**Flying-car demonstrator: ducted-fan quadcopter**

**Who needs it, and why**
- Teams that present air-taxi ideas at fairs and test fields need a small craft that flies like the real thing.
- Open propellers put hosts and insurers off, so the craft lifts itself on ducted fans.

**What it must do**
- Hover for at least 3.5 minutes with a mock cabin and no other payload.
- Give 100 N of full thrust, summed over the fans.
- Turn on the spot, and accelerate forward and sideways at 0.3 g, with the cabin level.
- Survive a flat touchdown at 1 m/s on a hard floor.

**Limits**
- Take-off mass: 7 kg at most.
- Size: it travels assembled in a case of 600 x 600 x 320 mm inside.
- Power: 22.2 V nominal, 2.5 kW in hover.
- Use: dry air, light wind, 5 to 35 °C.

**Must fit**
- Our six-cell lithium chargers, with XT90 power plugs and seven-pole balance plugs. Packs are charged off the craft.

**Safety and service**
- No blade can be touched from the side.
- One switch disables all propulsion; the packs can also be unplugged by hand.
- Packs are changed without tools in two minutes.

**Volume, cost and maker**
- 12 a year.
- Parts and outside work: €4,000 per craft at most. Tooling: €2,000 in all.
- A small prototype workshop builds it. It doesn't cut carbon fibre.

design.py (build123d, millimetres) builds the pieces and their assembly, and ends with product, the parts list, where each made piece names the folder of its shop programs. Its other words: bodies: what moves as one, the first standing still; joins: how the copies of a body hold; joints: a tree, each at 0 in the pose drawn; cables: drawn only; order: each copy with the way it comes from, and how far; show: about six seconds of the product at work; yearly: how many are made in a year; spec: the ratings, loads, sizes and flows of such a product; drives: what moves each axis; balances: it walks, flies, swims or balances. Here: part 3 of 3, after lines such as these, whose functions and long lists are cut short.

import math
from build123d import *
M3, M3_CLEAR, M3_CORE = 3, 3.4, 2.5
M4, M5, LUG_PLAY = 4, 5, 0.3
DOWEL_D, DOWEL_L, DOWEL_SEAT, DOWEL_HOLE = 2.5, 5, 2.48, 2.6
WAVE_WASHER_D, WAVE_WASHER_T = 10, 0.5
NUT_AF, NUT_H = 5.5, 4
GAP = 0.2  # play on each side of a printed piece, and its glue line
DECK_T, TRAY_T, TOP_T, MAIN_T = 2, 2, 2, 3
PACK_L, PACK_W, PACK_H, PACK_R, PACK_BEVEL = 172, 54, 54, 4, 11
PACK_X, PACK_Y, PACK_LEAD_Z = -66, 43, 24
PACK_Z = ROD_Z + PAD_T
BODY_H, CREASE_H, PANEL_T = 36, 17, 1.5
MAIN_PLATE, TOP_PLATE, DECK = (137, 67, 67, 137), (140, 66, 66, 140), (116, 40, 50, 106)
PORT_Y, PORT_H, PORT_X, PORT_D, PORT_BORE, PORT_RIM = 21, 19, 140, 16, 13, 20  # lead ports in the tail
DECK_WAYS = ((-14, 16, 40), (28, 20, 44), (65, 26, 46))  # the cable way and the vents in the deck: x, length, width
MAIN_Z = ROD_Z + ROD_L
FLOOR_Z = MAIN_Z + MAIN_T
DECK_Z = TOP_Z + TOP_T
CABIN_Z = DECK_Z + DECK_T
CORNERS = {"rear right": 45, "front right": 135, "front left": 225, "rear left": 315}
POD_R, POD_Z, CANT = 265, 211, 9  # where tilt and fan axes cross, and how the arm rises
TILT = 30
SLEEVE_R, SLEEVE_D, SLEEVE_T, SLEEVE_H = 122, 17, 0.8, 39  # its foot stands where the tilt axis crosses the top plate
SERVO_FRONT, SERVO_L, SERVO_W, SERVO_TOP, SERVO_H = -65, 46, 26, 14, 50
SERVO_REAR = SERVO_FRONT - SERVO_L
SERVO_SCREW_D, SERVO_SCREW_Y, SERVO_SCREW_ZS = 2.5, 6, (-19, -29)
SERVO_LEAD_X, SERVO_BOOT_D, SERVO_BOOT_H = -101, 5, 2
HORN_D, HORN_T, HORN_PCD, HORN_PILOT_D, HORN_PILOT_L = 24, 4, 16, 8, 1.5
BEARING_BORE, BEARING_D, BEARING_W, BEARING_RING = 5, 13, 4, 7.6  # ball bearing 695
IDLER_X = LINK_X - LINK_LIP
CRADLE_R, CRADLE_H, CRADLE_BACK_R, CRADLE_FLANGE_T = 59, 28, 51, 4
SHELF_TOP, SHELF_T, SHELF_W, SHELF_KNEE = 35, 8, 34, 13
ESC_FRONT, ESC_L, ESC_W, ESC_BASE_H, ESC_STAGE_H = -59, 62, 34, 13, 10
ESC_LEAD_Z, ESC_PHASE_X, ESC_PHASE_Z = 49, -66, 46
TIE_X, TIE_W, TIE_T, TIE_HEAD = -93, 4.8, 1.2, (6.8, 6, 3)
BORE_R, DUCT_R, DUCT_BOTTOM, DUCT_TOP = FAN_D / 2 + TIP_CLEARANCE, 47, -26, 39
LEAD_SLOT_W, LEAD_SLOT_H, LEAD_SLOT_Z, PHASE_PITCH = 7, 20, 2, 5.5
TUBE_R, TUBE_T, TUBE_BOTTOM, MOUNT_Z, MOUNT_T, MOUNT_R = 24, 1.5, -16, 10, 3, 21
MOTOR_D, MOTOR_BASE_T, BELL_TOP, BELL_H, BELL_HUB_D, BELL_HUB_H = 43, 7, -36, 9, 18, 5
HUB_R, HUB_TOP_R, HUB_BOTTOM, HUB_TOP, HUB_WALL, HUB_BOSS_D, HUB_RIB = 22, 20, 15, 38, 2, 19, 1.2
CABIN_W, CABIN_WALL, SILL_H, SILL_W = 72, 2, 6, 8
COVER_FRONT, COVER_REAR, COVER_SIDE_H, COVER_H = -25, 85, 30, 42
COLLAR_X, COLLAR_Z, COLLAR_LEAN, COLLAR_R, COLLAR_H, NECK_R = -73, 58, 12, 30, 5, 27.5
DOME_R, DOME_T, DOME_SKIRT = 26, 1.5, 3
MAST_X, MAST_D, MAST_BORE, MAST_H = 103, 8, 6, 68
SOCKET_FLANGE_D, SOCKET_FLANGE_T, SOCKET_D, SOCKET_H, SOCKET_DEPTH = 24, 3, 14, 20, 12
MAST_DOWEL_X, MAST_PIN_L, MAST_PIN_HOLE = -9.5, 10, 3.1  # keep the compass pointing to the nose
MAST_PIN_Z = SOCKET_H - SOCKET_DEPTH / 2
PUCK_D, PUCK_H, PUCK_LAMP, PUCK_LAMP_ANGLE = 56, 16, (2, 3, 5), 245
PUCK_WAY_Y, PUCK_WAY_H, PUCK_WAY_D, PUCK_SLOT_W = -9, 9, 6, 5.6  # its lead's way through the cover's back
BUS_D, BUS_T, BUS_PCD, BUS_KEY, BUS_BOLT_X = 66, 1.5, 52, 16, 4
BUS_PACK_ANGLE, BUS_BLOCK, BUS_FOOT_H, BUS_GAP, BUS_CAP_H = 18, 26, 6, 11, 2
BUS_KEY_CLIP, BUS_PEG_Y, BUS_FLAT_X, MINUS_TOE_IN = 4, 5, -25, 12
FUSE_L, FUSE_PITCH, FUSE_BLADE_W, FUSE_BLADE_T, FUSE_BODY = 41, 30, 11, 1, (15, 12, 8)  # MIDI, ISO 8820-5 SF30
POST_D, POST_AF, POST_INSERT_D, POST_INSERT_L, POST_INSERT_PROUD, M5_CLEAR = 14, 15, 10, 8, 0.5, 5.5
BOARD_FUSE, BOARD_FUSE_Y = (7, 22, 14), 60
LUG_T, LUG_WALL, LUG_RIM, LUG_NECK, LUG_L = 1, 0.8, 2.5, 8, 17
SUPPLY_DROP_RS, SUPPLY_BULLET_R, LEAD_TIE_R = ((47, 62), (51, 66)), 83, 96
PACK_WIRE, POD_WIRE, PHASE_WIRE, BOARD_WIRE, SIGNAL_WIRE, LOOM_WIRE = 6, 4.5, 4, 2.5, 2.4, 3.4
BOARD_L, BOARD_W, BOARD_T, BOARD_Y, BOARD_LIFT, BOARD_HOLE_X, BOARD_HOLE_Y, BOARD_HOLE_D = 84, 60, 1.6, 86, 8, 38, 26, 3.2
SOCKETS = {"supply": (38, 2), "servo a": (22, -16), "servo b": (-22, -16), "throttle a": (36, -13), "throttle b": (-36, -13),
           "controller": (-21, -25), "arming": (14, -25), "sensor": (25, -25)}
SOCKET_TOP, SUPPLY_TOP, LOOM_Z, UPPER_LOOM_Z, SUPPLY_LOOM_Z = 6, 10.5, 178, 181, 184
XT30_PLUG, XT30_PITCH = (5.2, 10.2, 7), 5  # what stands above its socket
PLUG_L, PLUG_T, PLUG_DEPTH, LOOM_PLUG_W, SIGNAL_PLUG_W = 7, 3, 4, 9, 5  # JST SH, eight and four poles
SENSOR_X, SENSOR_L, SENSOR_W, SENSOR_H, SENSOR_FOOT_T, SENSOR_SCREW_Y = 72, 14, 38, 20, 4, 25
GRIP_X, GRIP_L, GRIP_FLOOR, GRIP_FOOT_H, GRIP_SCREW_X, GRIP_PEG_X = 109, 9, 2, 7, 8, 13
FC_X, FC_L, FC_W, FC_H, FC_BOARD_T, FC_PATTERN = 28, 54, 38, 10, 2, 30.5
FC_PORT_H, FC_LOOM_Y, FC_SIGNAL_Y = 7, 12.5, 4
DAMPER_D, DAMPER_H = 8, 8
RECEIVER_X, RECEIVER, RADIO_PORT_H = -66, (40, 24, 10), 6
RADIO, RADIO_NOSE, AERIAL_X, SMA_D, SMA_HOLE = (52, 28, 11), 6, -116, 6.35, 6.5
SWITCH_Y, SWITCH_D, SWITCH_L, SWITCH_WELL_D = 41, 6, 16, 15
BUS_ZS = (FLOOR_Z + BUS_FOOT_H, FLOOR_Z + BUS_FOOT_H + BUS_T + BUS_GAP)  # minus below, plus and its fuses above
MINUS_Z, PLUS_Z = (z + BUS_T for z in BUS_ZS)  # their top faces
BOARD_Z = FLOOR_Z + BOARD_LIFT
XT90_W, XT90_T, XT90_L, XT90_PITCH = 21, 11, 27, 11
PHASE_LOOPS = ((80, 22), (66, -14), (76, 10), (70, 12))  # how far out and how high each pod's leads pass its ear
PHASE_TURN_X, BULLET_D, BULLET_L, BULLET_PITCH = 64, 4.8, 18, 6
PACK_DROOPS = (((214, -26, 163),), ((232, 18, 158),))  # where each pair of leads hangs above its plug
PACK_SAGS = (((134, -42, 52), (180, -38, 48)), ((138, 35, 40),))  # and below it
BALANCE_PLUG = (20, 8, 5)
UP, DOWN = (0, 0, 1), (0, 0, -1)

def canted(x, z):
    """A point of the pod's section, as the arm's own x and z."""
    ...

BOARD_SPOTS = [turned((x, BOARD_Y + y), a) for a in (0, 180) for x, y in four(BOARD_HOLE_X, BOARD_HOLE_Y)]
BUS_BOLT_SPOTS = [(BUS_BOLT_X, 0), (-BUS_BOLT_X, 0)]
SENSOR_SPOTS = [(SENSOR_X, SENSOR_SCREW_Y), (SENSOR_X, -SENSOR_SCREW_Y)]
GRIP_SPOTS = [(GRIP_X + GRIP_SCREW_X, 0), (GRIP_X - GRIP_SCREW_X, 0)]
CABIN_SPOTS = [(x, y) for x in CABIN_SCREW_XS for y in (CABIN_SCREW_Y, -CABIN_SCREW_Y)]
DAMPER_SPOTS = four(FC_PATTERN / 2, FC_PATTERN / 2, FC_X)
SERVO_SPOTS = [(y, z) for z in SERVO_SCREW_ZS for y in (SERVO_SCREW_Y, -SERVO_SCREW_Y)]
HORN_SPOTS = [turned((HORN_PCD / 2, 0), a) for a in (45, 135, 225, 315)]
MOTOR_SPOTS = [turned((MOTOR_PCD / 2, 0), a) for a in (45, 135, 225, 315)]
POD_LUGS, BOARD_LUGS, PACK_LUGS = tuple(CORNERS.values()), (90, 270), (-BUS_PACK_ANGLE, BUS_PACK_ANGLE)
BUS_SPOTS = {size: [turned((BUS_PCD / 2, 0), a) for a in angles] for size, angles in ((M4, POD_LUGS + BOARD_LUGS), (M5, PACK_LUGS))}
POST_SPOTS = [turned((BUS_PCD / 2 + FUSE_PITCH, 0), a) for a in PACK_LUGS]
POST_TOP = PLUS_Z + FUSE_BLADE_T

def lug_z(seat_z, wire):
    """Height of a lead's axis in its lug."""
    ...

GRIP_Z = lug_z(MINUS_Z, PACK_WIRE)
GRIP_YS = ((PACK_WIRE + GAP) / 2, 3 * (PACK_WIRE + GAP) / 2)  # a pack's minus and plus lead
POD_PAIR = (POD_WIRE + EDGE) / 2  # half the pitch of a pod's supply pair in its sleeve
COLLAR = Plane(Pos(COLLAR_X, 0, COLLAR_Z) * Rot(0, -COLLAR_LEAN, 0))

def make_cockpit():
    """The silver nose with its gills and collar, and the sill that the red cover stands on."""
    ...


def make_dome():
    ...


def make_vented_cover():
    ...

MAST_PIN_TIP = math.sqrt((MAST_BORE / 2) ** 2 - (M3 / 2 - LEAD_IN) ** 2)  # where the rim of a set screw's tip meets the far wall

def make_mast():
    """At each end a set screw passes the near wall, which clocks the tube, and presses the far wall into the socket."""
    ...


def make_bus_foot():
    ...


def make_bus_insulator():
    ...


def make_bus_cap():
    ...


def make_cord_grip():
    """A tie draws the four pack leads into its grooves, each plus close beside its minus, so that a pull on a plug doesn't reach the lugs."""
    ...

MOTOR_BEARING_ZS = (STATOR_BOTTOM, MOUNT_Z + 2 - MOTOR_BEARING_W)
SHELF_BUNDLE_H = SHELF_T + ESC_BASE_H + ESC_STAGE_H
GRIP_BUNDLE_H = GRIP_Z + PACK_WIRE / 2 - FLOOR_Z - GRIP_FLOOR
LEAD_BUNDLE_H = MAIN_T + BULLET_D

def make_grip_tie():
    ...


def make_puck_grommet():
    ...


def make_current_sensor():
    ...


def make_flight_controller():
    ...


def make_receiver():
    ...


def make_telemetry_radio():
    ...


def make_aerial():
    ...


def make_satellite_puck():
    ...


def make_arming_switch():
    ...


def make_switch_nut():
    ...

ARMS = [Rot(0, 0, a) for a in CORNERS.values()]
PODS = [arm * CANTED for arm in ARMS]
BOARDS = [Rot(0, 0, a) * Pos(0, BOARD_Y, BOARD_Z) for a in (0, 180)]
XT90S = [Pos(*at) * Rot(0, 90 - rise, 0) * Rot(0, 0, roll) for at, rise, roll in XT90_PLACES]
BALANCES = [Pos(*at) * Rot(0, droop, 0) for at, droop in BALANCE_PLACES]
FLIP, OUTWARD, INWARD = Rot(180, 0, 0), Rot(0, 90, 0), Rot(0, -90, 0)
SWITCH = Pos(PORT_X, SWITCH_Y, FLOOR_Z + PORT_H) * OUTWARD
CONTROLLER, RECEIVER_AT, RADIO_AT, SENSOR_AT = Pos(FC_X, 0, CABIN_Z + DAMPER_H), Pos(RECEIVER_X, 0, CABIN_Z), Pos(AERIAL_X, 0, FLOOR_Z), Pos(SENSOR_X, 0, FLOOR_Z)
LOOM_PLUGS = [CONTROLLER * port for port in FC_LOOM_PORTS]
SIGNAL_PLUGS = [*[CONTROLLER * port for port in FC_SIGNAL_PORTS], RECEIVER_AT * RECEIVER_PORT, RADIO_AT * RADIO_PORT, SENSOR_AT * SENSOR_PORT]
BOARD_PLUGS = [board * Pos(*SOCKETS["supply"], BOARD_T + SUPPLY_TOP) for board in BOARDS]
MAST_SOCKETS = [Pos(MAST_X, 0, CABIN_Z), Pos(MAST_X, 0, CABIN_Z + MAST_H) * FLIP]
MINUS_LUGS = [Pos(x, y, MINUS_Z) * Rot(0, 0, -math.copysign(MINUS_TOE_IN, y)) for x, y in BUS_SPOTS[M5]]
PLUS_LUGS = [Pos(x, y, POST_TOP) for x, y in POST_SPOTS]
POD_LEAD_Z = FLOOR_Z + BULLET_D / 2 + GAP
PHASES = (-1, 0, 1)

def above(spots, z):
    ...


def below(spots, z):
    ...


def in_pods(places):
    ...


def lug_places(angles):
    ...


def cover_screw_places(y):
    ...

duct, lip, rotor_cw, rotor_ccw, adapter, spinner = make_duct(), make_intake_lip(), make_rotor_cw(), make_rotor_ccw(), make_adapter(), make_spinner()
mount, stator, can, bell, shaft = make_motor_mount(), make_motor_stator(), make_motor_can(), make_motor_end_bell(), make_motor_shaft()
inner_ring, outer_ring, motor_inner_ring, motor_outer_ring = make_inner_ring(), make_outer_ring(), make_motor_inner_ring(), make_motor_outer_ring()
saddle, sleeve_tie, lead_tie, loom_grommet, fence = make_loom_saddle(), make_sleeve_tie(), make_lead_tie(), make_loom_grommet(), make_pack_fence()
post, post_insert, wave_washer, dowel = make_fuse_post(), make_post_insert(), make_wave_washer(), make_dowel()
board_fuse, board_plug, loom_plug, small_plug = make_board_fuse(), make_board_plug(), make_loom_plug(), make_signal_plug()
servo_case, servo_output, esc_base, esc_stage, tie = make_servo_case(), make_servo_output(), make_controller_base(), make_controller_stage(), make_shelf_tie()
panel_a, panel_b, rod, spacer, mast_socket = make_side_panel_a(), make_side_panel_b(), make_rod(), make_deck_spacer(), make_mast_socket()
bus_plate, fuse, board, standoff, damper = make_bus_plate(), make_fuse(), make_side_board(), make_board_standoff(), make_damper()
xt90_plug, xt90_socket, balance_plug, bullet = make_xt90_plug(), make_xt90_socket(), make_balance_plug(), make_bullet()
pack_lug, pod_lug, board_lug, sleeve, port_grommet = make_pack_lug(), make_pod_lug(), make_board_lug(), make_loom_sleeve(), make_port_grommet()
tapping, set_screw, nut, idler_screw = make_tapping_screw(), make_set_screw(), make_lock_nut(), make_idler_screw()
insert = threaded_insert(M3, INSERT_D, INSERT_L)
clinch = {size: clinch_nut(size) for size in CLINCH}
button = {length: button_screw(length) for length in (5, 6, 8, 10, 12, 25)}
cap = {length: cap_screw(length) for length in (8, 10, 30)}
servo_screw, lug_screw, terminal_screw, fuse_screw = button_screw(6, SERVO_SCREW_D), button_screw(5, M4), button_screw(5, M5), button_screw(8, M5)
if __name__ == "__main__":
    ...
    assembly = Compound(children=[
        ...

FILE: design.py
        *[p * can for p in PODS],  # Motor can
        *[p * bell for p in PODS],  # Motor end bell
        *[p * shaft for p in PODS],  # Motor shaft
        *[p * motor_inner_ring for p in in_pods([Pos(0, 0, z) for z in MOTOR_BEARING_ZS])],  # Motor inner ring
        *[p * motor_outer_ring for p in in_pods([Pos(0, 0, z) for z in MOTOR_BEARING_ZS])],  # Motor outer ring
        *[p * button[8] for p in in_pods(above(MOTOR_SPOTS, MOUNT_Z + MOUNT_T))],  # Motor screw
        *[p * adapter for p in PODS],  # Adapter
        *[p * rotor_cw for p in PODS[0::2]],  # Rotor CW
        *[p * rotor_ccw for p in PODS[1::2]],  # Rotor CCW
        *[p * Pos(0, 0, HUB_TOP) * spinner for p in PODS],  # Spinner
        *[p * esc_base for p in PODS],  # Speed controller base
        *[p * esc_stage for p in PODS],  # Speed controller stage
        *[p * Pos(TIE_X, 0, SHELF_TOP - SHELF_T + SHELF_BUNDLE_H / 2) * FLIP * tie for p in PODS],  # Cable tie
        *[pod * Pos(0, y, z + j * BULLET_PITCH) * OUTWARD * bullet for pod, (y, z) in zip(PODS, PHASE_LOOPS) for j in PHASES],  # Phase connector
        Pos(0, 0, CABIN_Z) * make_cockpit(),  # Cockpit-1
        *[p * tapping for p in below(CABIN_SPOTS, DECK_Z)],  # Cockpit screw
        Pos(0, 0, CABIN_Z) * Location(COLLAR) * Pos(0, 0, COLLAR_H / 2 - DOME_SKIRT) * make_dome(),  # Dome-1
        Pos(0, 0, CABIN_Z + SILL_H) * make_vented_cover(),  # Vented cover-1
        *[p * insert for p in cover_screw_places(CABIN_W / 2 - CABIN_WALL - GAP)],  # Cover insert
        *[p * button[6] for p in cover_screw_places(CABIN_W / 2)],  # Cover screw
        SWITCH * make_arming_switch(),  # Arming switch-1
        SWITCH * Pos(0, 0, PANEL_T) * make_switch_nut(),  # Switch nut-1
        *[p * mast_socket for p in MAST_SOCKETS],  # Mast socket
        *[p * Pos(MAST_DOWEL_X, 0, SOCKET_FLANGE_T - DOWEL_L) * dowel for p in MAST_SOCKETS],  # Mast dowel
        *[p * Pos(MAST_PIN_L - MAST_PIN_TIP, 0, MAST_PIN_Z) * OUTWARD * set_screw for p in MAST_SOCKETS],  # Set screw
        Pos(MAST_X, 0, CABIN_Z + SOCKET_H - SOCKET_DEPTH) * make_mast(),  # Mast-1
        Pos(MAST_X, 0, DECK_Z) * FLIP * button[8],  # Mast screw-1
        Pos(MAST_X, 0, CABIN_Z + MAST_H) * make_satellite_puck(),  # Satellite puck-1
        Pos(COVER_REAR - CABIN_WALL, PUCK_WAY_Y, CABIN_Z + SILL_H + PUCK_WAY_H) * OUTWARD * make_puck_grommet(),  # Puck grommet-1
        *[p * damper for p in above(DAMPER_SPOTS, CABIN_Z)],  # Damper
        *[p * nut for p in below(DAMPER_SPOTS, DECK_Z)],  # Damper nut
        CONTROLLER * make_flight_controller(),  # Flight controller-1
        *[p * loom_plug for p in LOOM_PLUGS],  # Loom plug
        *[p * small_plug for p in SIGNAL_PLUGS],  # Signal plug
        *[p * button[6] for p in above(DAMPER_SPOTS, CABIN_Z + DAMPER_H + FC_BOARD_T)],  # Controller screw
        RECEIVER_AT * make_receiver(),  # Receiver-1
        RADIO_AT * make_telemetry_radio(),  # Telemetry radio-1
        Pos(AERIAL_X, 0, MAIN_Z) * make_aerial(),  # Aerial-1
        Pos(0, 0, FLOOR_Z) * make_bus_foot(),  # Bus foot-1
        Pos(0, 0, MINUS_Z) * make_bus_insulator(),  # Bus insulator-1
        *[Pos(0, 0, z) * bus_plate for z in BUS_ZS],  # Bus plate
        *[p * clinch[M4] for z in BUS_ZS for p in below(BUS_SPOTS[M4], z)],  # Lug nut
        *[p * clinch[M5] for z in BUS_ZS for p in below(BUS_SPOTS[M5], z)],  # Terminal nut
        Pos(0, 0, PLUS_Z) * make_bus_cap(),  # Bus cap-1
        *[p * cap[30] for p in below(BUS_BOLT_SPOTS, MAIN_Z)],  # Bus bolt
        *[p * nut for p in above(BUS_BOLT_SPOTS, PLUS_Z + BUS_CAP_H)],  # Bus nut
        *[p * pod_lug for p in lug_places(POD_LUGS)],  # Pod lug
        *[p * board_lug for p in lug_places(BOARD_LUGS)],  # Board lug
        *[p * pack_lug for p in MINUS_LUGS + PLUS_LUGS],  # Pack lug
        *[p * lug_screw for z in (MINUS_Z, PLUS_Z) for p in above(BUS_SPOTS[M4], z + LUG_T)],  # Lug screw
        *[p * terminal_screw for z in (MINUS_Z + LUG_T, POST_TOP) for p in above(BUS_SPOTS[M5], z)],  # Terminal screw
        *[Rot(0, 0, a) * Pos((BUS_PCD + FUSE_PITCH) / 2, 0, PLUS_Z) * fuse for a in PACK_LUGS],  # Fuse
        *[p * post for p in above(POST_SPOTS, FLOOR_Z)],  # Fuse post
        *[p * post_insert for p in above(POST_SPOTS, PLUS_Z) + below(POST_SPOTS, FLOOR_Z)],  # Post insert
        *[p * wave_washer for p in above(POST_SPOTS, POST_TOP + LUG_T)],  # Fuse washer
        *[p * fuse_screw for p in above(POST_SPOTS, POST_TOP + LUG_T + WAVE_WASHER_T)],  # Fuse screw
        *[p * fuse_screw for p in below(POST_SPOTS, MAIN_Z)],  # Post screw
        *[place * Pos(SUPPLY_BULLET_R, y, POD_LEAD_Z) * OUTWARD * bullet for place in ARMS for y in (-BULLET_PITCH / 2, BULLET_PITCH / 2)],  # Supply connector
        *[place * Pos(LEAD_TIE_R, 0, MAIN_Z + LEAD_BUNDLE_H / 2) * lead_tie for place in ARMS],  # Lead tie
        *[Rot(0, 0, a) * Pos(0, BOARD_FUSE_Y, lug_z(PLUS_Z, BOARD_WIRE)) * board_fuse for a in (0, 180)],  # Board fuse
        *[p * board_plug for p in BOARD_PLUGS],  # Board plug
        Pos(GRIP_X, 0, FLOOR_Z) * make_cord_grip(),  # Cord grip-1
        *[p * tapping for p in below(GRIP_SPOTS, MAIN_Z)],  # Grip screw
        Pos(GRIP_X, 0, FLOOR_Z + GRIP_FLOOR + GRIP_BUNDLE_H / 2) * make_grip_tie(),  # Grip tie-1
        SENSOR_AT * make_current_sensor(),  # Current sensor-1
        *[p * button[12] for p in below(SENSOR_SPOTS, MAIN_Z)],  # Sensor screw
        *[p * nut for p in above(SENSOR_SPOTS, FLOOR_Z + SENSOR_FOOT_T)],  # Sensor nut
        *[p * board for p in BOARDS],  # Side board
        *[p * standoff for p in above(BOARD_SPOTS, FLOOR_Z)],  # Board standoff
        *[p * button[5] for p in above(BOARD_SPOTS, BOARD_Z + BOARD_T)],  # Board screw
        *[p * button[6] for p in below(BOARD_SPOTS, MAIN_Z)],  # Standoff screw
    ])


# ================================================================ wiring
def at(place, x=0, y=0, z=0):
    return (place * Pos(x, y, z)).position


def lead(d, finish, corners, body="frame", carried=(), on=None, slack=0.0, free=()):
    """A cable along runs between corners. These are rounded to a little over three diameters, or over the share `slack` of the shorter run.
    `carried` numbers the corners that ride `on` another body; through those in `free` the cable bends as it will."""
    corners = [Vector(c) for c in corners]
    bodies = [on if k in carried else body for k in range(len(corners))]
    runs = [b - a for a, b in zip(corners, corners[1:])]
    points = [(bodies[0], corners[0], runs[0])]
    for k, (rider, corner, before, after) in enumerate(zip(bodies[1:], corners[1:], runs, runs[1:]), 1):
        if k in free:
            continue
        angle = before.get_angle(after)
        tangent = max(3.05 * d * math.tan(math.radians(angle) / 2), slack * min(before.length, after.length))
        points += [(rider, corner - before.normalized() * tangent, before), (rider, corner + after.normalized() * tangent, after)] if angle > 0.1 else [(rider, corner, after)]
    points.append((bodies[-1], corners[-1], runs[-1]))
    return {"d": d, "finish": finish, "through": [[rider, [round(v, 2) for v in p], [round(v, 3) for v in way.normalized()]] for rider, p, way in points]}


RED, BLACK, ORANGE, YELLOW, WHITE = "#d8323a rubber", "black rubber", "#f07830 plastic", "#e0c040 plastic", "white plastic"
POLES = ((BLACK, MINUS_Z, -1), (RED, PLUS_Z, 1))
LUG_END = BUS_PCD / 2 + LUG_L
FC_PORT_Z = CABIN_Z + DAMPER_H + FC_PORT_H
FRONT_WAY = DECK_WAYS[0][0]
PLUG_END = PLUG_L - PLUG_DEPTH


def from_socket(board, name, z=LOOM_Z):
    top = at(BOARDS[board], *SOCKETS[name], BOARD_T + SOCKET_TOP)
    return [top, (top.X, top.Y, z)]


def to_controller(plug):
    """Up through the deck's cable way, which passes the plug, and into the front of the flight controller."""
    end = at(plug, PLUG_END)
    return [(FRONT_WAY, end.Y, LOOM_Z), (FRONT_WAY, end.Y, end.Z), end]


def phase_leads(k, body):
    """From the motor's base through the slot in the duct, and round the pod to its controller."""
    reach, high = PHASE_LOOPS[k]
    cables = []
    for j in PHASES:
        start, slot = Vector(MOTOR_D / 2 - 1, j * PHASE_PITCH, MOUNT_Z - MOTOR_BASE_T / 2), Vector(DUCT_R - 1, 0, LEAD_SLOT_Z + j * PHASE_PITCH)
        turn = start + (slot - start) * ((PHASE_TURN_X - start.X) / (slot.X - start.X))
        z, end_z = high + j * BULLET_PITCH, ESC_PHASE_Z + j * (PHASE_WIRE + GAP)
        motor_side = [start, turn, (PHASE_TURN_X - 6, 0.55 * reach, (slot.Z + z) / 2), (24, reach, z), (BULLET_L / 2, reach, z)]
        controller_side = [(-BULLET_L / 2, reach, z), (-24, reach, z), (ESC_PHASE_X + 10, 0.6 * reach, (z + 3 * end_z) / 4), (ESC_PHASE_X, ESC_W / 2, end_z)]
        cables += [lead(PHASE_WIRE, BLACK, [at(PODS[k], *p) for p in way], body, slack=0.33) for way in (motor_side, controller_side)]
    return cables


def pod_cables(k, body):
    """What comes up the sleeve: the supply pair, the throttle lead and the servo's lead. The loom is tied to the pod, and passes the top plate
    on the tilt axis, so tilting doesn't lengthen it: below the plate it twists in a free bend, 47 long between ends that stay 42 to 44 apart.
    Left and right pairs lie as mirror images, the way round in which their field at the compass opposes that of the pack leads."""
    arm, pod, rear = ARMS[k], PODS[k], ESC_FRONT - ESC_L
    side = 1 if at(arm, 1).Y > 0 else -1
    signal_r, signal_y = SLEEVE_R - (POD_WIRE + SIGNAL_WIRE) / 2, (SIGNAL_WIRE + GAP) / 2

    def up_sleeve(r, y, z):
        end_r, end_z = canted(rear, z)
        return [at(arm, r, y, DECK_Z), at(arm, r, y, FLOOR_Z + end_z - (end_r - r) * math.tan(math.radians(CANT))), at(pod, rear, y, z)]

    def to_sleeve(name, y, z):
        return [*from_socket(k // 2, f"{name} {'ab'[k % 2]}", z), at(arm, LEAD_TIE_R - 8, 3 * y, z), at(arm, signal_r, y, POD_LEAD_Z)]

    cables = phase_leads(k, body)
    for (finish, plate_z, pole), (drop_from, drop_to) in zip(POLES, SUPPLY_DROP_RS):
        hand, z = -side * pole, lug_z(plate_z, POD_WIRE)
        low = [at(arm, r, hand * BULLET_PITCH / 2, POD_LEAD_Z) for r in (drop_to, SUPPLY_BULLET_R - BULLET_L / 2, SUPPLY_BULLET_R + BULLET_L / 2, LEAD_TIE_R + TIE_W / 2)]
        cables.append(lead(POD_WIRE, finish, [at(arm, LUG_END, 0, z), at(arm, drop_from, 0, z), *low[:2]]))
        way = [*low[2:], at(arm, SLEEVE_R, hand * POD_PAIR, POD_LEAD_Z), *up_sleeve(SLEEVE_R, hand * POD_PAIR, ESC_LEAD_Z)]
        cables.append(lead(POD_WIRE, finish, way, carried=(3, 4, 5), on=body, free=(2,)))
    throttle = to_sleeve("throttle", -side * signal_y, LOOM_Z) + up_sleeve(signal_r, -side * signal_y, ESC_LEAD_Z + 4)
    # The servo's lead hangs free between the sleeve's mouth and the case: 90 long, of which full tilt takes 65
    bow = [at(arm, signal_r, side * signal_y, DECK_Z), at(arm, signal_r, side * signal_y, DECK_Z + SLEEVE_H + 11), at(pod, -141, side * 22, 44), at(pod, -121, side * 20, 17)]
    entry = [at(pod, SERVO_LEAD_X, 0, SERVO_TOP + 21), at(pod, SERVO_LEAD_X, 0, SERVO_TOP + SERVO_BOOT_H)]
    return [*cables, lead(SIGNAL_WIRE, YELLOW, throttle, carried=(4, 5, 6), on=body, free=(3,)),
            lead(SIGNAL_WIRE, ORANGE, to_sleeve("servo", side * signal_y, UPPER_LOOM_Z) + bow + entry, carried=(4, 5, 6, 7), on=body, free=(3, 8))]


def pack_cables(k):
    """Plus from its fuse and minus through the sensor, by the grip and the tail to the hanging plug; and from its socket to the pack.
    Under the compass the four lie in one row, plus, minus, minus, plus, so that their fields cancel: in hover 4 microtesla are left across it, a fifth of the earth's."""
    plug, side, rear = XT90S[k], (-1, 1)[k], PACK_X + PACK_L
    minus, plus = (at(lugs[k], LUG_L, 0, lug_z(0, PACK_WIRE)) for lugs in (MINUS_LUGS, PLUS_LUGS))
    starts = ([minus, (minus.X + (abs(minus.Y) - GRIP_YS[0]) / math.tan(math.radians(MINUS_TOE_IN)), side * GRIP_YS[0], GRIP_Z)],
              [plus, (SENSOR_X + SENSOR_L / 2 + 3, plus.Y, plus.Z), (GRIP_X - 2 * GRIP_L + 4, side * GRIP_YS[1], GRIP_Z)])
    cables = []
    for (finish, _, pole), start, y in zip(POLES, starts, GRIP_YS):
        pin, apart = -pole * XT90_PITCH / 2, pole * (PACK_WIRE + GAP) / 2
        port_y, port_z = side * (PORT_Y + apart), FLOOR_Z + PORT_H
        inside = [*start, (GRIP_X + GRIP_L - apart / 2, side * y, GRIP_Z), (PORT_X - 7 - apart / 2, port_y, port_z), (PORT_X + 25, port_y, port_z)]
        droop = [(p[0] + 1.4 * apart, p[1] + side * apart, p[2] + apart) for p in PACK_DROOPS[k]]
        cables.append(lead(PACK_WIRE, finish, [*inside, *droop, at(plug, 0, pin, XT90_L + 17), at(plug, 0, pin, XT90_L)], slack=0.4))
        sag = [(p[0], p[1] - apart, p[2] + apart / 2) for p in [(rear, side * PACK_Y, PACK_Z + PACK_LEAD_Z), *PACK_SAGS[k]]]
        cables.append(lead(PACK_WIRE, finish, [*sag, at(plug, 0, pin, -XT90_L - 18), at(plug, 0, pin, -XT90_L)], slack=0.45))
    end = at(BALANCES[k], -BALANCE_PLUG[0] / 2)
    return [*cables, lead(SIGNAL_WIRE, WHITE, [(rear, end.Y, PACK_Z + PACK_H - PACK_BEVEL - 3), at(BALANCES[k], -BALANCE_PLUG[0] / 2 - 8), end])]


def board_cables(k):
    """A side board's supply pair, fused at the bus and plugged in under the hatch; its loom to the flight controller; and its lead to the arming switch."""
    half = Rot(0, 0, 180 * k)
    low, high = (lug_z(z, BOARD_WIRE) for z in (MINUS_Z, PLUS_Z))
    fuse_in, fuse_out, beside = BOARD_FUSE_Y - BOARD_FUSE[1] / 2, BOARD_FUSE_Y + BOARD_FUSE[1] / 2, BOARD_FUSE[0] / 2 + BOARD_WIRE
    starts = ([(0, LUG_END, low), (0, LUG_END + 4, low), (beside, fuse_in + 5, low + 3), (beside, fuse_out - 3, high), (beside, fuse_out + 5, high)], [(0, fuse_out, high), (0, fuse_out + 8, high)])
    cables = [lead(BOARD_WIRE, RED, [at(half, 0, LUG_END, high), at(half, 0, fuse_in, high)])]
    for (finish, _, pole), start in zip(POLES, starts):
        x, y = SOCKETS["supply"][0], BOARD_Y + SOCKETS["supply"][1] + pole * XT30_PITCH / 2
        way = [at(half, *p) for p in (*start, (x / 2, y, SUPPLY_LOOM_Z), (x, y, SUPPLY_LOOM_Z))]
        cables.append(lead(BOARD_WIRE, finish, [*way, at(BOARD_PLUGS[k], 0, pole * XT30_PITCH / 2, XT30_PLUG[2])]))
    cables.append(lead(LOOM_WIRE, WHITE, from_socket(k, "controller") + to_controller(LOOM_PLUGS[k])))
    tag = at(SWITCH, -3, 2.5 - 5 * k, -SWITCH_L)
    way = [tag, (tag.X - 8, tag.Y, tag.Z), (tag.X - 20, tag.Y, UPPER_LOOM_Z)]
    way += ([(BOARD_L / 2, tag.Y, UPPER_LOOM_Z)], [(SENSOR_X + SENSOR_L, tag.Y, UPPER_LOOM_Z), (SENSOR_X + SENSOR_L, -BUS_D / 2, UPPER_LOOM_Z), (0, -LUG_END, UPPER_LOOM_Z)])[k]
    return [*cables, lead(SIGNAL_WIRE, WHITE, way + from_socket(k, "arming", UPPER_LOOM_Z)[::-1])]

def avionics_cables():
    puck_x, puck_z = MAST_X + PUCK_D / 2 + 5, CABIN_Z + MAST_H + PUCK_H / 2 - 1
    receiver, radio, sensor = SIGNAL_PLUGS[2:]
    mast = [(puck_x, 0, puck_z), (puck_x + 13, 0, puck_z), (puck_x + 13, 0, (puck_z + FC_PORT_Z) / 2), (DECK[0] + 6, PUCK_WAY_Y, FC_PORT_Z)]
    sensor_z = LOOM_Z - 3
    return [lead(LOOM_WIRE, BLACK, [*mast, at(LOOM_PLUGS[2], PLUG_END)]),
            lead(SIGNAL_WIRE, BLACK, [at(radio, PLUG_END), at(radio, 12), at(radio, 26, 0, LOOM_Z - FLOOR_Z - RADIO_PORT_H), *to_controller(SIGNAL_PLUGS[1])]),
            lead(SIGNAL_WIRE, BLACK, [at(receiver, PLUG_END), at(receiver, 14), *to_controller(SIGNAL_PLUGS[0])[1:]]),
            lead(SIGNAL_WIRE, WHITE, [at(sensor, PLUG_END), at(sensor, 11), (SENSOR_X - 8, 40, sensor_z), *from_socket(0, "sensor", sensor_z)[::-1]])]


# ================================================================ the product
def copies(name, count, first=0):
    return [f"{name}-{first + k + 1}" for k in range(count)]


def of_pod(k, name, each=1):
    return copies(name, each, k * each)


def rotor_of(k):
    return f"Rotor {('CW', 'CCW')[k % 2]}-{k // 2 + 1}"


def along(place, x, y, z):
    return [round(v, 5) for v in at(place, x, y, z) - at(place)]


def put(names, way=None, travel=30, **more):
    step = {"put": [names] if isinstance(names, str) else names, **more}
    return {**step, "from": list(way), "travel": travel} if way else step


def fan_parts(k):
    """What stands and what spins in a fan unit."""
    standing = (("Duct", 1), ("Intake lip", 1), ("Motor mount", 1), ("Motor screw", 4), ("Motor stator", 1), ("Motor outer ring", 2))
    spinning = (("Motor can", 1), ("Motor end bell", 1), ("Motor shaft", 1), ("Motor inner ring", 2), ("Adapter", 1), ("Spinner", 1))
    return [copy for part in standing for copy in of_pod(k, *part)], [*[copy for part in spinning for copy in of_pod(k, *part)], rotor_of(k)]


def pod_steps(k):
    """The tilt unit is built aside and mounted; the fan unit slides into its cradle, and its guards go on; the controller's loom is fed down through the top plate and tied at both ends."""
    n = lambda name, each=1: of_pod(k, name, each)
    out, inward, up, down, side = (along(PODS[k], *v) for v in ((1, 0, 0), (-1, 0, 0), UP, DOWN, (0, 1, 0)))
    tilt = [put(n("Servo case") + n("Servo output"))]
    for j, way in enumerate((out, inward)):
        bracket = [put(n("Servo bracket", 2)[j]), put(n("Clinch nut", 4)[2 * j:2 * j + 2], up)]
        tilt += [{"group": f"bracket {2 * k + j + 1}", "steps": bracket}, put(f"@bracket {2 * k + j + 1}", way), put(n("Servo screw", 8)[4 * j:4 * j + 4], way)]
    tilt += [{"group": f"cradle {k + 1}", "steps": [put(n("Cradle")), put(n("Link insert", 2), inward), put(n("Ear insert", 4), out)]},
             put(f"@cradle {k + 1}", out, 70), put(n("Horn screw", 4), out),
             {"group": f"link {k + 1}", "steps": [put(n("Idler link")), put(n("Idler inner ring") + n("Idler outer ring"), inward)]},
             put(f"@link {k + 1}", inward), put(n("Idler screw"), inward), put(n("Loom saddle"), inward), put(n("Link screw", 2), inward)]
    return [{"group": f"tilt unit {k + 1}", "steps": tilt}, put(f"@tilt unit {k + 1}", up, 60), put(n("Bracket screw", 4), down),
            put(sum(fan_parts(k), []), out, 70), put(n("Outlet guard"), down, 60), put(n("Intake guard"), along(PODS[k], 0.6, 0, 0.8)),
            put(n("Ear screw", 4), out), put(n("Loom sleeve"), UP, 60),
            put(n("Speed controller base") + n("Speed controller stage"), up, 40), put(n("Cable tie"), in_place="tied"), put(n("Sleeve tie"), in_place="tied"),
            put(n("Phase connector", 3), side), *[put(pole, UP, 25) for pole in n("Supply connector", 2)], put(n("Lead tie"), in_place="tied")]


def arm_steps(k):
    steps = [put(of_pod(k, "Arm")), put(of_pod(k, "Arm insert", 4), DOWN), put(copies("Arm insert", 2, 16 + 2 * k), UP)]
    return [{"group": f"arm {k + 1}", "steps": steps}, put(f"@arm {k + 1}", UP, 50), put(of_pod(k, "Arm screw", 4), DOWN)]


def bus_steps(k):
    """One pole's plate gets its lugs while it is held aside, and then drops over the key of its insulator."""
    lugs = copies("Pod lug", 4, 4 * k) + copies("Board lug", 2, 2 * k) + (copies("Pack lug", 2), [])[k]
    plate = [put(f"Bus plate-{k + 1}"), put(copies("Lug nut", 6, 6 * k) + copies("Terminal nut", 2, 2 * k), DOWN),
             put(lugs, UP), put(copies("Lug screw", 6, 6 * k) + (copies("Terminal screw", 2), [])[k], UP)]
    return [put(("Bus foot-1", "Bus insulator-1")[k], UP, 40), {"group": f"pole {k + 1}", "steps": plate}, put(f"@pole {k + 1}", UP, 40)]


def board_steps(k):
    """A board takes its standoffs with it, and is undone from below."""
    steps = [put(f"Side board-{k + 1}"), put(copies("Board standoff", 4, 4 * k), DOWN), put(copies("Board screw", 4, 4 * k), UP)]
    return [{"group": f"board {k + 1}", "steps": steps}, put(f"@board {k + 1}", UP, 50), put(copies("Standoff screw", 4, 4 * k), DOWN),
            put(f"Board fuse-{k + 1}", UP), put(f"Board plug-{k + 1}", UP)]


def pack_steps(k):
    return [put([f"Pack-{k + 1}", f"Pack bumper-{k + 1}"], (1, 0, 0), 200), put(f"Strap-{k + 1}", in_place="threaded"), put(f"Balance plug-{k + 1}", (1, 0, 0)),
            put([f"Power plug-{k + 1}", f"Power socket-{k + 1}"], (1, 0, 0), 60)]


def made(folder, material, finish):
    return {"folder": folder, "material": material, "finish": finish}


def unit(name, material, finish, grams, *threads, **more):
    return {"bought": name, "material": material, "finish": finish, "grams": grams, **({"threads": list(threads)} if threads else {}), **more}


def thread(d, pitch, start, end, male=False):
    return {"male": male, "d": d, "pitch": pitch, "from": list(start), "to": list(end)}


LAMINATE, ALU, HARD_ALU, NYLON, FILLED_NYLON, STEEL = "phenolic laminate", "aluminium 6061-T6", "aluminium 7075-T6", "PA12", "PA6-GF30", "steel"
CARBON, DARK, SLATE = "#26262b plastic", "#222225 plastic", "#34343b plastic"  # black laminate and black nylon powder
BLACK_ALU = "#1e1e20 anodised aluminium"
FAN = "90 mm ducted fan unit, CW or CCW, 12 blades, balanced to G2.5, with brushless outrunner motor 43 x 55, 1900 rpm/V, 22.2 V 1500 W"
SERVO = "dual-shaft digital robot servo 7.4 V 2.3 A, 35 kg cm, with aluminium horn"
ESC = "brushless speed controller 100 A, 6S 25.2 V, with heat sink and current limit"
PACK = "lithium-polymer battery pack 6S 22.2 V 4500 mAh 60C, with balance lead"
XT90 = "XT90-S anti-spark connector pair, 90 A, 180 A burst"
BULLET = "4 mm gold bullet connector pair in shrink sleeve, 80 A"
POST = "standoff insulator 15 x 20, M5, 130 C"
TIE = "nylon cable tie 4.8 x 200"
POD_NAMES = list(CORNERS)

product = {
    "name": "Ducted-fan quadcopter",
    "yearly": 12,
    "pieces": {
        "Main plate": made("main_plate", LAMINATE, CARBON),
        "Top plate": made("top_plate", LAMINATE, SLATE),
        "Deck": made("deck", LAMINATE, SLATE),
        "Tray": made("tray", HARD_ALU, BLACK_ALU),
        "Side panel A": made("side_panel_a", NYLON, SLATE),
        "Side panel B": made("side_panel_b", NYLON, SLATE),
        "Tail panel": made("tail_panel", NYLON, SLATE),
        "Arm": made("arm", NYLON, DARK),
        "Rod": made("rod", ALU, "#c23a22 anodised aluminium"),
        "Deck spacer": made("deck_spacer", ALU, "aluminium"),
        "Pack pad": made("pack_pad", "foam", "black rubber"),
        "Pack fence": made("pack_fence", NYLON, DARK),
        "Servo bracket": made("servo_bracket", "aluminium 5052-H32", "aluminium"),
        "Cradle": made("cradle", NYLON, DARK),
        "Idler link": made("idler_link", ALU, "aluminium"),
        "Loom saddle": made("loom_saddle", NYLON, DARK),
        "Intake guard": made("intake_guard", NYLON, DARK),
        "Outlet guard": made("outlet_guard", NYLON, DARK),
        "Cockpit": made("cockpit", NYLON, "#b9bcc2 paint"),
        "Dome": made("dome", "resin", "#12283a paint"),
        "Vented cover": made("vented_cover", NYLON, "#b8484c paint"),
        "Mast socket": made("mast_socket", ALU, BLACK_ALU),
        "Mast": made("mast", ALU, BLACK_ALU),
        "Bus foot": made("bus_foot", NYLON, DARK),
        "Bus insulator": made("bus_insulator", NYLON, DARK),
        "Bus cap": made("bus_cap", NYLON, DARK),
        "Bus plate": made("bus_plate", "copper", "tin"),
        "Cord grip": made("cord_grip", NYLON, DARK),
        "Side board": made("side_board", "FR4", "green plastic"),
        "Duct": unit(FAN, FILLED_NYLON, CARBON, 66),
        "Intake lip": unit(FAN, FILLED_NYLON, CARBON, 13),
        "Rotor CW": unit(FAN, FILLED_NYLON, DARK, 28),
        "Rotor CCW": unit(FAN, FILLED_NYLON, DARK, 28),
        "Adapter": unit(FAN, "aluminium", "aluminium", 7.5),
        "Spinner": unit(FAN, "aluminium", "aluminium", 12.5),
        "Motor mount": unit(FAN, "aluminium", "aluminium", 8),
        "Motor screw": unit(FAN, STEEL, STEEL, 0.7, thread(M3, 0.5, (0, 0, 0), (0, 0, -8), True)),
        "Motor stator": unit(FAN, STEEL, "copper", 120, *[thread(M3, 0.5, (x, y, MOUNT_Z), (x, y, MOUNT_Z - MOTOR_BASE_T)) for x, y in MOTOR_SPOTS]),
        "Motor can": unit(FAN, STEEL, "blackened steel", 72),
        "Motor end bell": unit(FAN, "aluminium", "#d4a017 anodised aluminium", 18),
        "Motor shaft": unit(FAN, STEEL, STEEL, 33),
        "Motor inner ring": unit(FAN, STEEL, STEEL, 1.3),
        "Motor outer ring": unit(FAN, STEEL, STEEL, 2.7),
        "Servo case": unit(SERVO, "aluminium", BLACK_ALU, 82, thread(M3, 0.5, (IDLER_X - BEARING_W + GAP, 0, 0), (IDLER_X - BEARING_W + 8, 0, 0)),
                           *[thread(SERVO_SCREW_D, 0.45, (x, y, z), (x + depth, y, z)) for x, depth in ((SERVO_FRONT, -6), (SERVO_REAR, 6)) for y, z in SERVO_SPOTS]),
        "Servo output": unit(SERVO, "aluminium", "aluminium", 8, *[thread(M3, 0.5, (-CRADLE_R, y, z), (-CRADLE_R - HORN_T, y, z)) for y, z in HORN_SPOTS]),
        "Speed controller base": unit(ESC, "PVC", "#dedccf plastic", 35),
        "Speed controller stage": unit(ESC, "aluminium", "aluminium", 45),
        **{name: unit(TIE, "PA6", "black plastic", 1, flexible=True) for name in ("Cable tie", "Grip tie", "Sleeve tie", "Lead tie")},
        "Idler inner ring": {"bought": "BEARING 695"},
        "Idler outer ring": {"bought": "BEARING 695"},
        "Pack": unit(PACK, "PVC", "#1c1c22 plastic", 665),
        "Pack bumper": unit(PACK, "ABS", "#77767a plastic", 10),
        "Strap": unit("hook-and-loop battery strap 25 x 300 with buckle", "fabric", "#2c2c2e fabric", 7),
        "Power plug": unit(XT90, "PA6", "#f2cf3c plastic", 8),
        "Power socket": unit(XT90, "PA6", "#f2cf3c plastic", 8),
        "Balance plug": unit("JST XH 7-pin balance plug on the pack's lead", "PA6", WHITE, 1),
        "Loom sleeve": unit("braided cable sleeve 17, with shrunk cuff", "fabric", "#1c1c1e fabric", 1.5),
        "Loom grommet": unit("rubber grommet 19 x 16", "rubber", "black rubber", 0.8),
        "Port grommet": unit("rubber grommet 16 x 13", "rubber", "black rubber", 1),
        "Puck grommet": unit("split rubber grommet 6 x 4", "rubber", "black rubber", 0.2),
        "Pack lug": unit("sleeved crimp ring lug 10 mm2, M5", "copper", "tin", 3),
        "Pod lug": unit("sleeved crimp ring lug 4 mm2, M4", "copper", "tin", 1.5),
        "Board lug": unit("sleeved crimp ring lug 1.5 mm2, M4", "copper", "tin", 0.8),
        "Fuse": unit("bolt-down MIDI fuse 125 A 32 V", "PA6", "#d8a0b8 plastic", 4.5),
        "Fuse post": unit(POST, "bakelite", "#8c2a22 plastic", 4.5),
        "Post insert": unit(POST, STEEL, "zinc steel", 3.7, thread(M5, 0.8, (0, 0, 0), (0, 0, -POST_INSERT_L))),
        "Board fuse": unit("in-line holder with mini blade fuse 10 A 32 V", "PVC", "black plastic", 4),
        "Board plug": unit("XT30U plug, 15 A", "PA6", "#f2cf3c plastic", 1),
        "Loom plug": unit("JST SH plug, 8 poles", "PA6", WHITE, 0.2),
        "Signal plug": unit("JST SH plug, 4 poles", "PA6", WHITE, 0.1),
        "Current sensor": unit("Hall current sensor 300 A, 5 V, with window", "PBT", "#2456a8 plastic", 22),
        "Flight controller": unit("flight controller 5 V 1.5 W with gyroscopes, accelerometers, barometer and 13 outputs", "FR4", "#1d3f73 plastic", 22),
        "Damper": unit("rubber vibration damper 8 x 8, M3 male-female", "rubber", "black rubber", 1.5, thread(M3, 0.5, (0, 0, 0), (0, 0, -DECK_T - NUT_H - 1), True), thread(M3, 0.5, (0, 0, DAMPER_H), (0, 0, DAMPER_H - 5))),
        "Receiver": unit("2.4 GHz radio receiver 5 V 0.3 W with failsafe", "ABS", "black plastic", 10),
        "Telemetry radio": unit("telemetry radio 915 MHz 5 V 0.5 W with SMA jack", "ABS", "black plastic", 16, thread(SMA_D, 0.706, (0, 0, -MAIN_T), (0, 0, -MAIN_T - 6), True)),
        "Aerial": unit("stub aerial 915 MHz with SMA plug and knuckle", "TPU", "black plastic", 7, thread(SMA_D, 0.706, (0, 0, 0), (0, 0, -7))),
        "Satellite puck": unit("GNSS receiver with compass, 5 V 0.5 W", "ABS", "#30343a plastic", 32),
        "Arming switch": unit("miniature toggle switch, two poles, 28 V 3 A", "PBT", "chrome", 5, thread(SWITCH_D, 0.75, (0, 0, 0), (0, 0, 8), True)),
        "Phase connector": unit(BULLET, "brass", "black rubber", 2),
        "Supply connector": unit(BULLET, "brass", "black rubber", 2),  # the pin points inward on plus and outward on minus, so they can't be crossed
        "Foot": {"bought": "FOOT 12x4"},
        "Board standoff": unit("hexagon standoff M3 x 8, tapped through", "aluminium", "aluminium", 0.4, thread(M3, 0.5, (0, 0, 0), (0, 0, BOARD_LIFT))),
        "Idler screw": unit("flanged button screw ISO 7380-2, M3 x 6", STEEL, STEEL, 0.6, thread(M3, 0.5, (0, 0, 0), (0, 0, -6), True)),
        **{name: {"bought": size, "finish": "brass" if "INSERT" in size else "stainless steel"} for size, names in {
            "TAPPING 2.9x9.5": ("Panel screw", "Cockpit screw", "Grip screw"),
            "INSERT M3x5": ("Arm insert", "Link insert", "Ear insert", "Cover insert"),
            "CLINCH M3": ("Clinch nut",),
            "CLINCH M4": ("Lug nut",),
            "CLINCH M5": ("Terminal nut",),
            "ISO10511 M3": ("Damper nut", "Bus nut", "Sensor nut"),
            "ISO4035 M6x0.75": ("Switch nut",),
            "ISO4026 M3x10": ("Set screw",),
            "ISO2338 2.5x5": ("Mast dowel",),
            "DIN137 M5": ("Fuse washer",),
            "ISO7380 M2.5x6": ("Servo screw",),
            "ISO7380 M3x5": ("Board screw",),
            "ISO7380 M3x6": ("Cover screw", "Controller screw", "Standoff screw"),
            "ISO7380 M3x8": ("Arm screw", "Mast screw"),
            "ISO7380 M3x10": ("Rod screw", "Deck screw"),
            "ISO7380 M3x12": ("Sensor screw", "Link screw"),
            "ISO7380 M3x25": ("Ear screw",),
            "ISO7380 M4x5": ("Lug screw",),
            "ISO7380 M5x5": ("Terminal screw",),
            "ISO7380 M5x8": ("Fuse screw", "Post screw"),
            "ISO4762 M3x8": ("Bracket screw",),
            "ISO4762 M3x10": ("Horn screw",),
            "ISO4762 M3x30": ("Bus bolt",),
        }.items() for name in names},
    },
    "bodies": {
        "frame": ["Main plate-1"],
        **{f"{name} pod": fan_parts(k)[0] + [copy for piece, each in (
            ("Intake guard", 1), ("Outlet guard", 1), ("Servo output", 1), ("Cradle", 1), ("Horn screw", 4), ("Idler link", 1), ("Link insert", 2), ("Link screw", 2), ("Idler outer ring", 1),
            ("Ear screw", 4), ("Ear insert", 4), ("Speed controller base", 1), ("Speed controller stage", 1), ("Cable tie", 1),
            ("Loom saddle", 1), ("Loom sleeve", 1), ("Sleeve tie", 1), ("Phase connector", 3)) for copy in of_pod(k, piece, each)]
           for k, name in enumerate(POD_NAMES)},
        **{f"{name} fan": fan_parts(k)[1] for k, name in enumerate(POD_NAMES)},
    },
    "joins": [
        *[[insert, f"Arm-{k + 1}", "press"] for k in range(4) for insert in of_pod(k, "Arm insert", 4) + copies("Arm insert", 2, 16 + 2 * k)],
        *[[insert, f"Cradle-{k + 1}", "press"] for k in range(4) for insert in of_pod(k, "Link insert", 2) + of_pod(k, "Ear insert", 4)],
        *[[insert, "Cockpit-1", "press"] for insert in copies("Cover insert", 4)],
        # Self-clinching nuts, the idler bearings and the dowels
        *[[nut_name, f"Servo bracket-{k + 1}", "press"] for k in range(8) for nut_name in copies("Clinch nut", 2, 2 * k)],
        *[[nut_name, f"Bus plate-{k + 1}", "press"] for k in range(2) for nut_name in copies("Lug nut", 6, 6 * k) + copies("Terminal nut", 2, 2 * k)],
        *[[f"Idler outer ring-{k}", f"Idler link-{k}", "press"] for k in (1, 2, 3, 4)],
        *[[f"Mast dowel-{k}", f"Mast socket-{k}", "press"] for k in (1, 2)],
        # Epoxy
        *[[fence, "Tray-1", "glue"] for fence in copies("Pack fence", 2)],
        ["Dome-1", "Cockpit-1", "glue"],
        # Self-adhesive backs and foam tape, which peel off; a pack's end cap comes stuck on
        *[[stuck, "Tray-1", "glue"] for stuck in copies("Foot", 6) + copies("Pack pad", 2)],
        ["Satellite puck-1", "Mast socket-2", "glue"], ["Receiver-1", "Deck-1", "glue"], ["Telemetry radio-1", "Main plate-1", "glue"],
        *[[f"Pack bumper-{k}", f"Pack-{k}", "glue"] for k in (1, 2)],
        # Every machine screw without a lock nut gets removable thread locker; only those of the fans and the tilt axes are listed
        *[[locked, f"{host}-{k + 1}", "glue"] for k in range(4) for name, each, host in (
            ("Horn screw", 4, "Servo output"), ("Idler screw", 1, "Servo case")) for locked in of_pod(k, name, each)],
        *[[locked, insert, "glue"] for locked, insert in zip(copies("Ear screw", 16), copies("Ear insert", 16))],
        # Cable ties, and straps that close by hook and loop
        *[[f"Cable tie-{k}", f"{bundled}-{k}", "tie"] for k in (1, 2, 3, 4) for bundled in ("Cradle", "Speed controller stage")],
        *[[f"Sleeve tie-{k}", f"{bundled}-{k}", "tie"] for k in (1, 2, 3, 4) for bundled in ("Loom saddle", "Loom sleeve")],
        *[[tied, "Main plate-1", "tie"] for tied in copies("Lead tie", 4)],
        ["Grip tie-1", "Cord grip-1", "tie"],
        *[[f"Strap-{k}", strapped, "tie"] for k in (1, 2) for strapped in ("Tray-1", f"Pack-{k}")],
    ],
    "joints": [
        *[{"name": f"{name} tilt", "type": "hinge", "on": "frame", "moves": f"{name} pod", "at": list(at(pod, SERVO_FRONT)), "axis": along(pod, 1, 0, 0), "range": [-TILT, TILT]}
          for name, pod in zip(POD_NAMES, PODS)],
        *[{"name": f"{name} spin", "type": "hinge", "on": f"{name} pod", "moves": f"{name} fan", "at": list(at(pod)), "axis": along(pod, *UP)} for name, pod in zip(POD_NAMES, PODS)],
    ],
    "drives": [
        *[{"joint": f"{name} tilt", "by": [f"Servo case-{k + 1}", f"Servo output-{k + 1}"], "rated": 1.1, "peak": 3.4, "speed": 300} for k, name in enumerate(POD_NAMES)],
        *[{"joint": f"{name} spin", "by": [f"Motor stator-{k + 1}", f"Motor can-{k + 1}"], "rated": 0.26, "peak": 0.33, "speed": 216000} for k, name in enumerate(POD_NAMES)],
    ],
    "balances": True,
    # Pack rail, 22.2 V from two packs in parallel, 115 A in hover and 260 A in bursts: XT90-S plugs (the hard disconnect), 8 AWG leads, a 125 A fuse
    # in each plus lead, the current sensor round both minus leads, copper bus. Flight packs have no protection circuit and no thermistor: the flight
    # controller reads their voltage and current and lands, the speed controllers cut at 3.2 V a cell, and they are charged off the craft by their balance plugs.
    # Fan motors, 65 A peak each: a 100 A speed controller, fed by a 12 AWG pair from the bus; three phase leads; throttle lead from the side board's arming gate.
    # Each controller's current limit is set to 65 A, which holds its fan to 36,000 rpm on packs that are fully charged, 25.2 V, too.
    # Side boards, 5 A at most: a 1.5 mm2 pair from the bus, with a 10 A fuse at the bus.
    # Servo rails, 7.4 V 3 A each: a regulator on the side board for each tilt servo (2.3 A at stall, its potentiometer inside), through the orange lead.
    # Avionics rail, 5 V 3 A from either side board: flight controller through the white looms; from it the receiver, the telemetry radio and the satellite puck.
    # Current sensor: 5 V and signal from the right board. Arming switch: a lead to each board; open, it cuts all four throttle signals and all four servo rails.
    # The cores within a lead, and the signal plugs in the side boards' sockets, are not drawn
    "cables": [
        *[cable for k, name in enumerate(POD_NAMES) for cable in pod_cables(k, f"{name} pod")],
        *pack_cables(0), *pack_cables(1), *board_cables(0), *board_cables(1), *avionics_cables(),
    ],
    "order": [
        put("Main plate-1"),
        *[step for k in range(4) for step in arm_steps(k)],
        {"group": "tail", "steps": [put("Tail panel-1"), put(copies("Port grommet", 2), (1, 0, 0)), put("Arming switch-1", (-1, 0, 0)), put("Switch nut-1", (1, 0, 0))]},
        put("@tail", UP, 50), put(copies("Side panel A", 3), UP, 50), put(copies("Side panel B", 3), UP, 50), put(copies("Panel screw", 16), DOWN),
        put(copies("Deck spacer", 4), UP, 50), put(copies("Deck screw", 4), DOWN),
        # Rods and cord grip go on before the bus, whose pack leads lie over the grip and over the rear middle rod's screw
        put(copies("Rod", 6), DOWN), put(copies("Rod screw", 6), UP, 50),
        put("Cord grip-1", UP, 50), put(copies("Grip screw", 2), DOWN),
        *[put([f"Fuse post-{k}", f"Post insert-{k}", f"Post insert-{k + 2}"], UP, 50) for k in (1, 2)], put(copies("Post screw", 2), DOWN),
        put("Current sensor-1", UP, 50), put(copies("Sensor screw", 2), DOWN), put(copies("Sensor nut", 2), UP, 50), put("Signal plug-5", (0, 1, 0), 10),
        *bus_steps(0), *bus_steps(1), put("Bus cap-1", UP), put(copies("Bus bolt", 2), DOWN, 50), put(copies("Bus nut", 2), UP),
        put(copies("Fuse", 2), UP), put(copies("Terminal screw", 2, 2), UP), put(copies("Pack lug", 2, 2), UP), put(copies("Fuse washer", 2), UP), put(copies("Fuse screw", 2), UP),
        put("Grip tie-1", in_place="tied"),
        *board_steps(0), *board_steps(1),
        put("Telemetry radio-1", UP, 60), put("Aerial-1", DOWN), put("Signal plug-4", (1, 0, 0), 10),
        {"group": "top", "steps": [put("Top plate-1"), put(copies("Loom grommet", 4), UP)]},
        put("@top", UP), put(copies("Panel screw", 16, 16) + copies("Arm screw", 8, 16), UP),
        *[step for k in range(4) for step in pod_steps(k)],
        {"group": "cabin", "steps": [
            put("Deck-1"), put(copies("Damper", 4), UP), put(copies("Damper nut", 4), DOWN), put("Flight controller-1", UP), put(copies("Controller screw", 4), UP), put("Receiver-1", UP),
            put("Signal plug-3", (1, 0, 0), 10), put("Signal plug-1", (-1, 0, 0), 10),
            {"group": "cockpit", "steps": [put("Cockpit-1"), put(copies("Cover insert", 2), (0, 1, 0)), put(copies("Cover insert", 2, 2), (0, -1, 0)), put("Dome-1", COLLAR.z_dir)]},
            put("@cockpit", UP, 40), put(copies("Cockpit screw", 4), DOWN),
            {"group": "mast foot", "steps": [put("Mast socket-1"), put("Mast dowel-1", DOWN)]}, put("@mast foot", UP), put("Mast screw-1", DOWN)]},
        # The deck goes down open, over three leads; they and the puck's lead are plugged in from above; then the cover goes on, and last the mast, which lay beside it on its lead
        put("@cabin", UP, 100), put(copies("Deck screw", 4, 4), UP, 100),
        put(["Loom plug-1", "Loom plug-2", "Signal plug-2"], (-1, 0, 0), 10), put("Loom plug-3", (1, 0, 0), 10),
        put("Vented cover-1", UP, 90), put(copies("Cover screw", 2), (0, 1, 0), 10), put(copies("Cover screw", 2, 2), (0, -1, 0), 10), put("Puck grommet-1", (1, 0, 0), 6),
        {"group": "mast", "steps": [put("Mast socket-2"), put("Mast dowel-2", UP), put("Satellite puck-1", UP), put("Mast-1", DOWN), put("Set screw-2", (1, 0, 0))]},
        put("@mast", UP), put("Set screw-1", (1, 0, 0)),
        {"group": "tray", "steps": [put("Tray-1"), put(copies("Pack pad", 2), UP), put(copies("Pack fence", 2), UP), put(copies("Foot", 6), DOWN)]},
        put("@tray", DOWN), put(copies("Rod screw", 6, 6), DOWN),
        *pack_steps(0), *pack_steps(1),
    ],
    "show": [
        {"move": {**{f"{name} spin": 1080 * (step + 1) * (-1, 1)[k % 2] for k, name in enumerate(POD_NAMES)}, **{f"{name} tilt": TILT * t for name, t in zip(POD_NAMES, tilts)}},
         "seconds": 1.2, "steady": True}
        for step, tilts in enumerate(((0, 0, 0, 0), (1, 1, 1, 1), (-1, -1, 1, 1), (1, 1, -1, -1), (0, 0, 0, 0)))
    ],
    "spec": {
        "grams": 5000,
        "size": [480, 480, 284],
        "volts": 22.2, "watts": 2500,  # in hover
        "loads": [{"on": f"Duct-{k + 1}", "newtons": 25, "way": along(pod, *UP), "at": list(at(pod, z=MOUNT_Z))} for k, pod in enumerate(PODS)],
    },
}
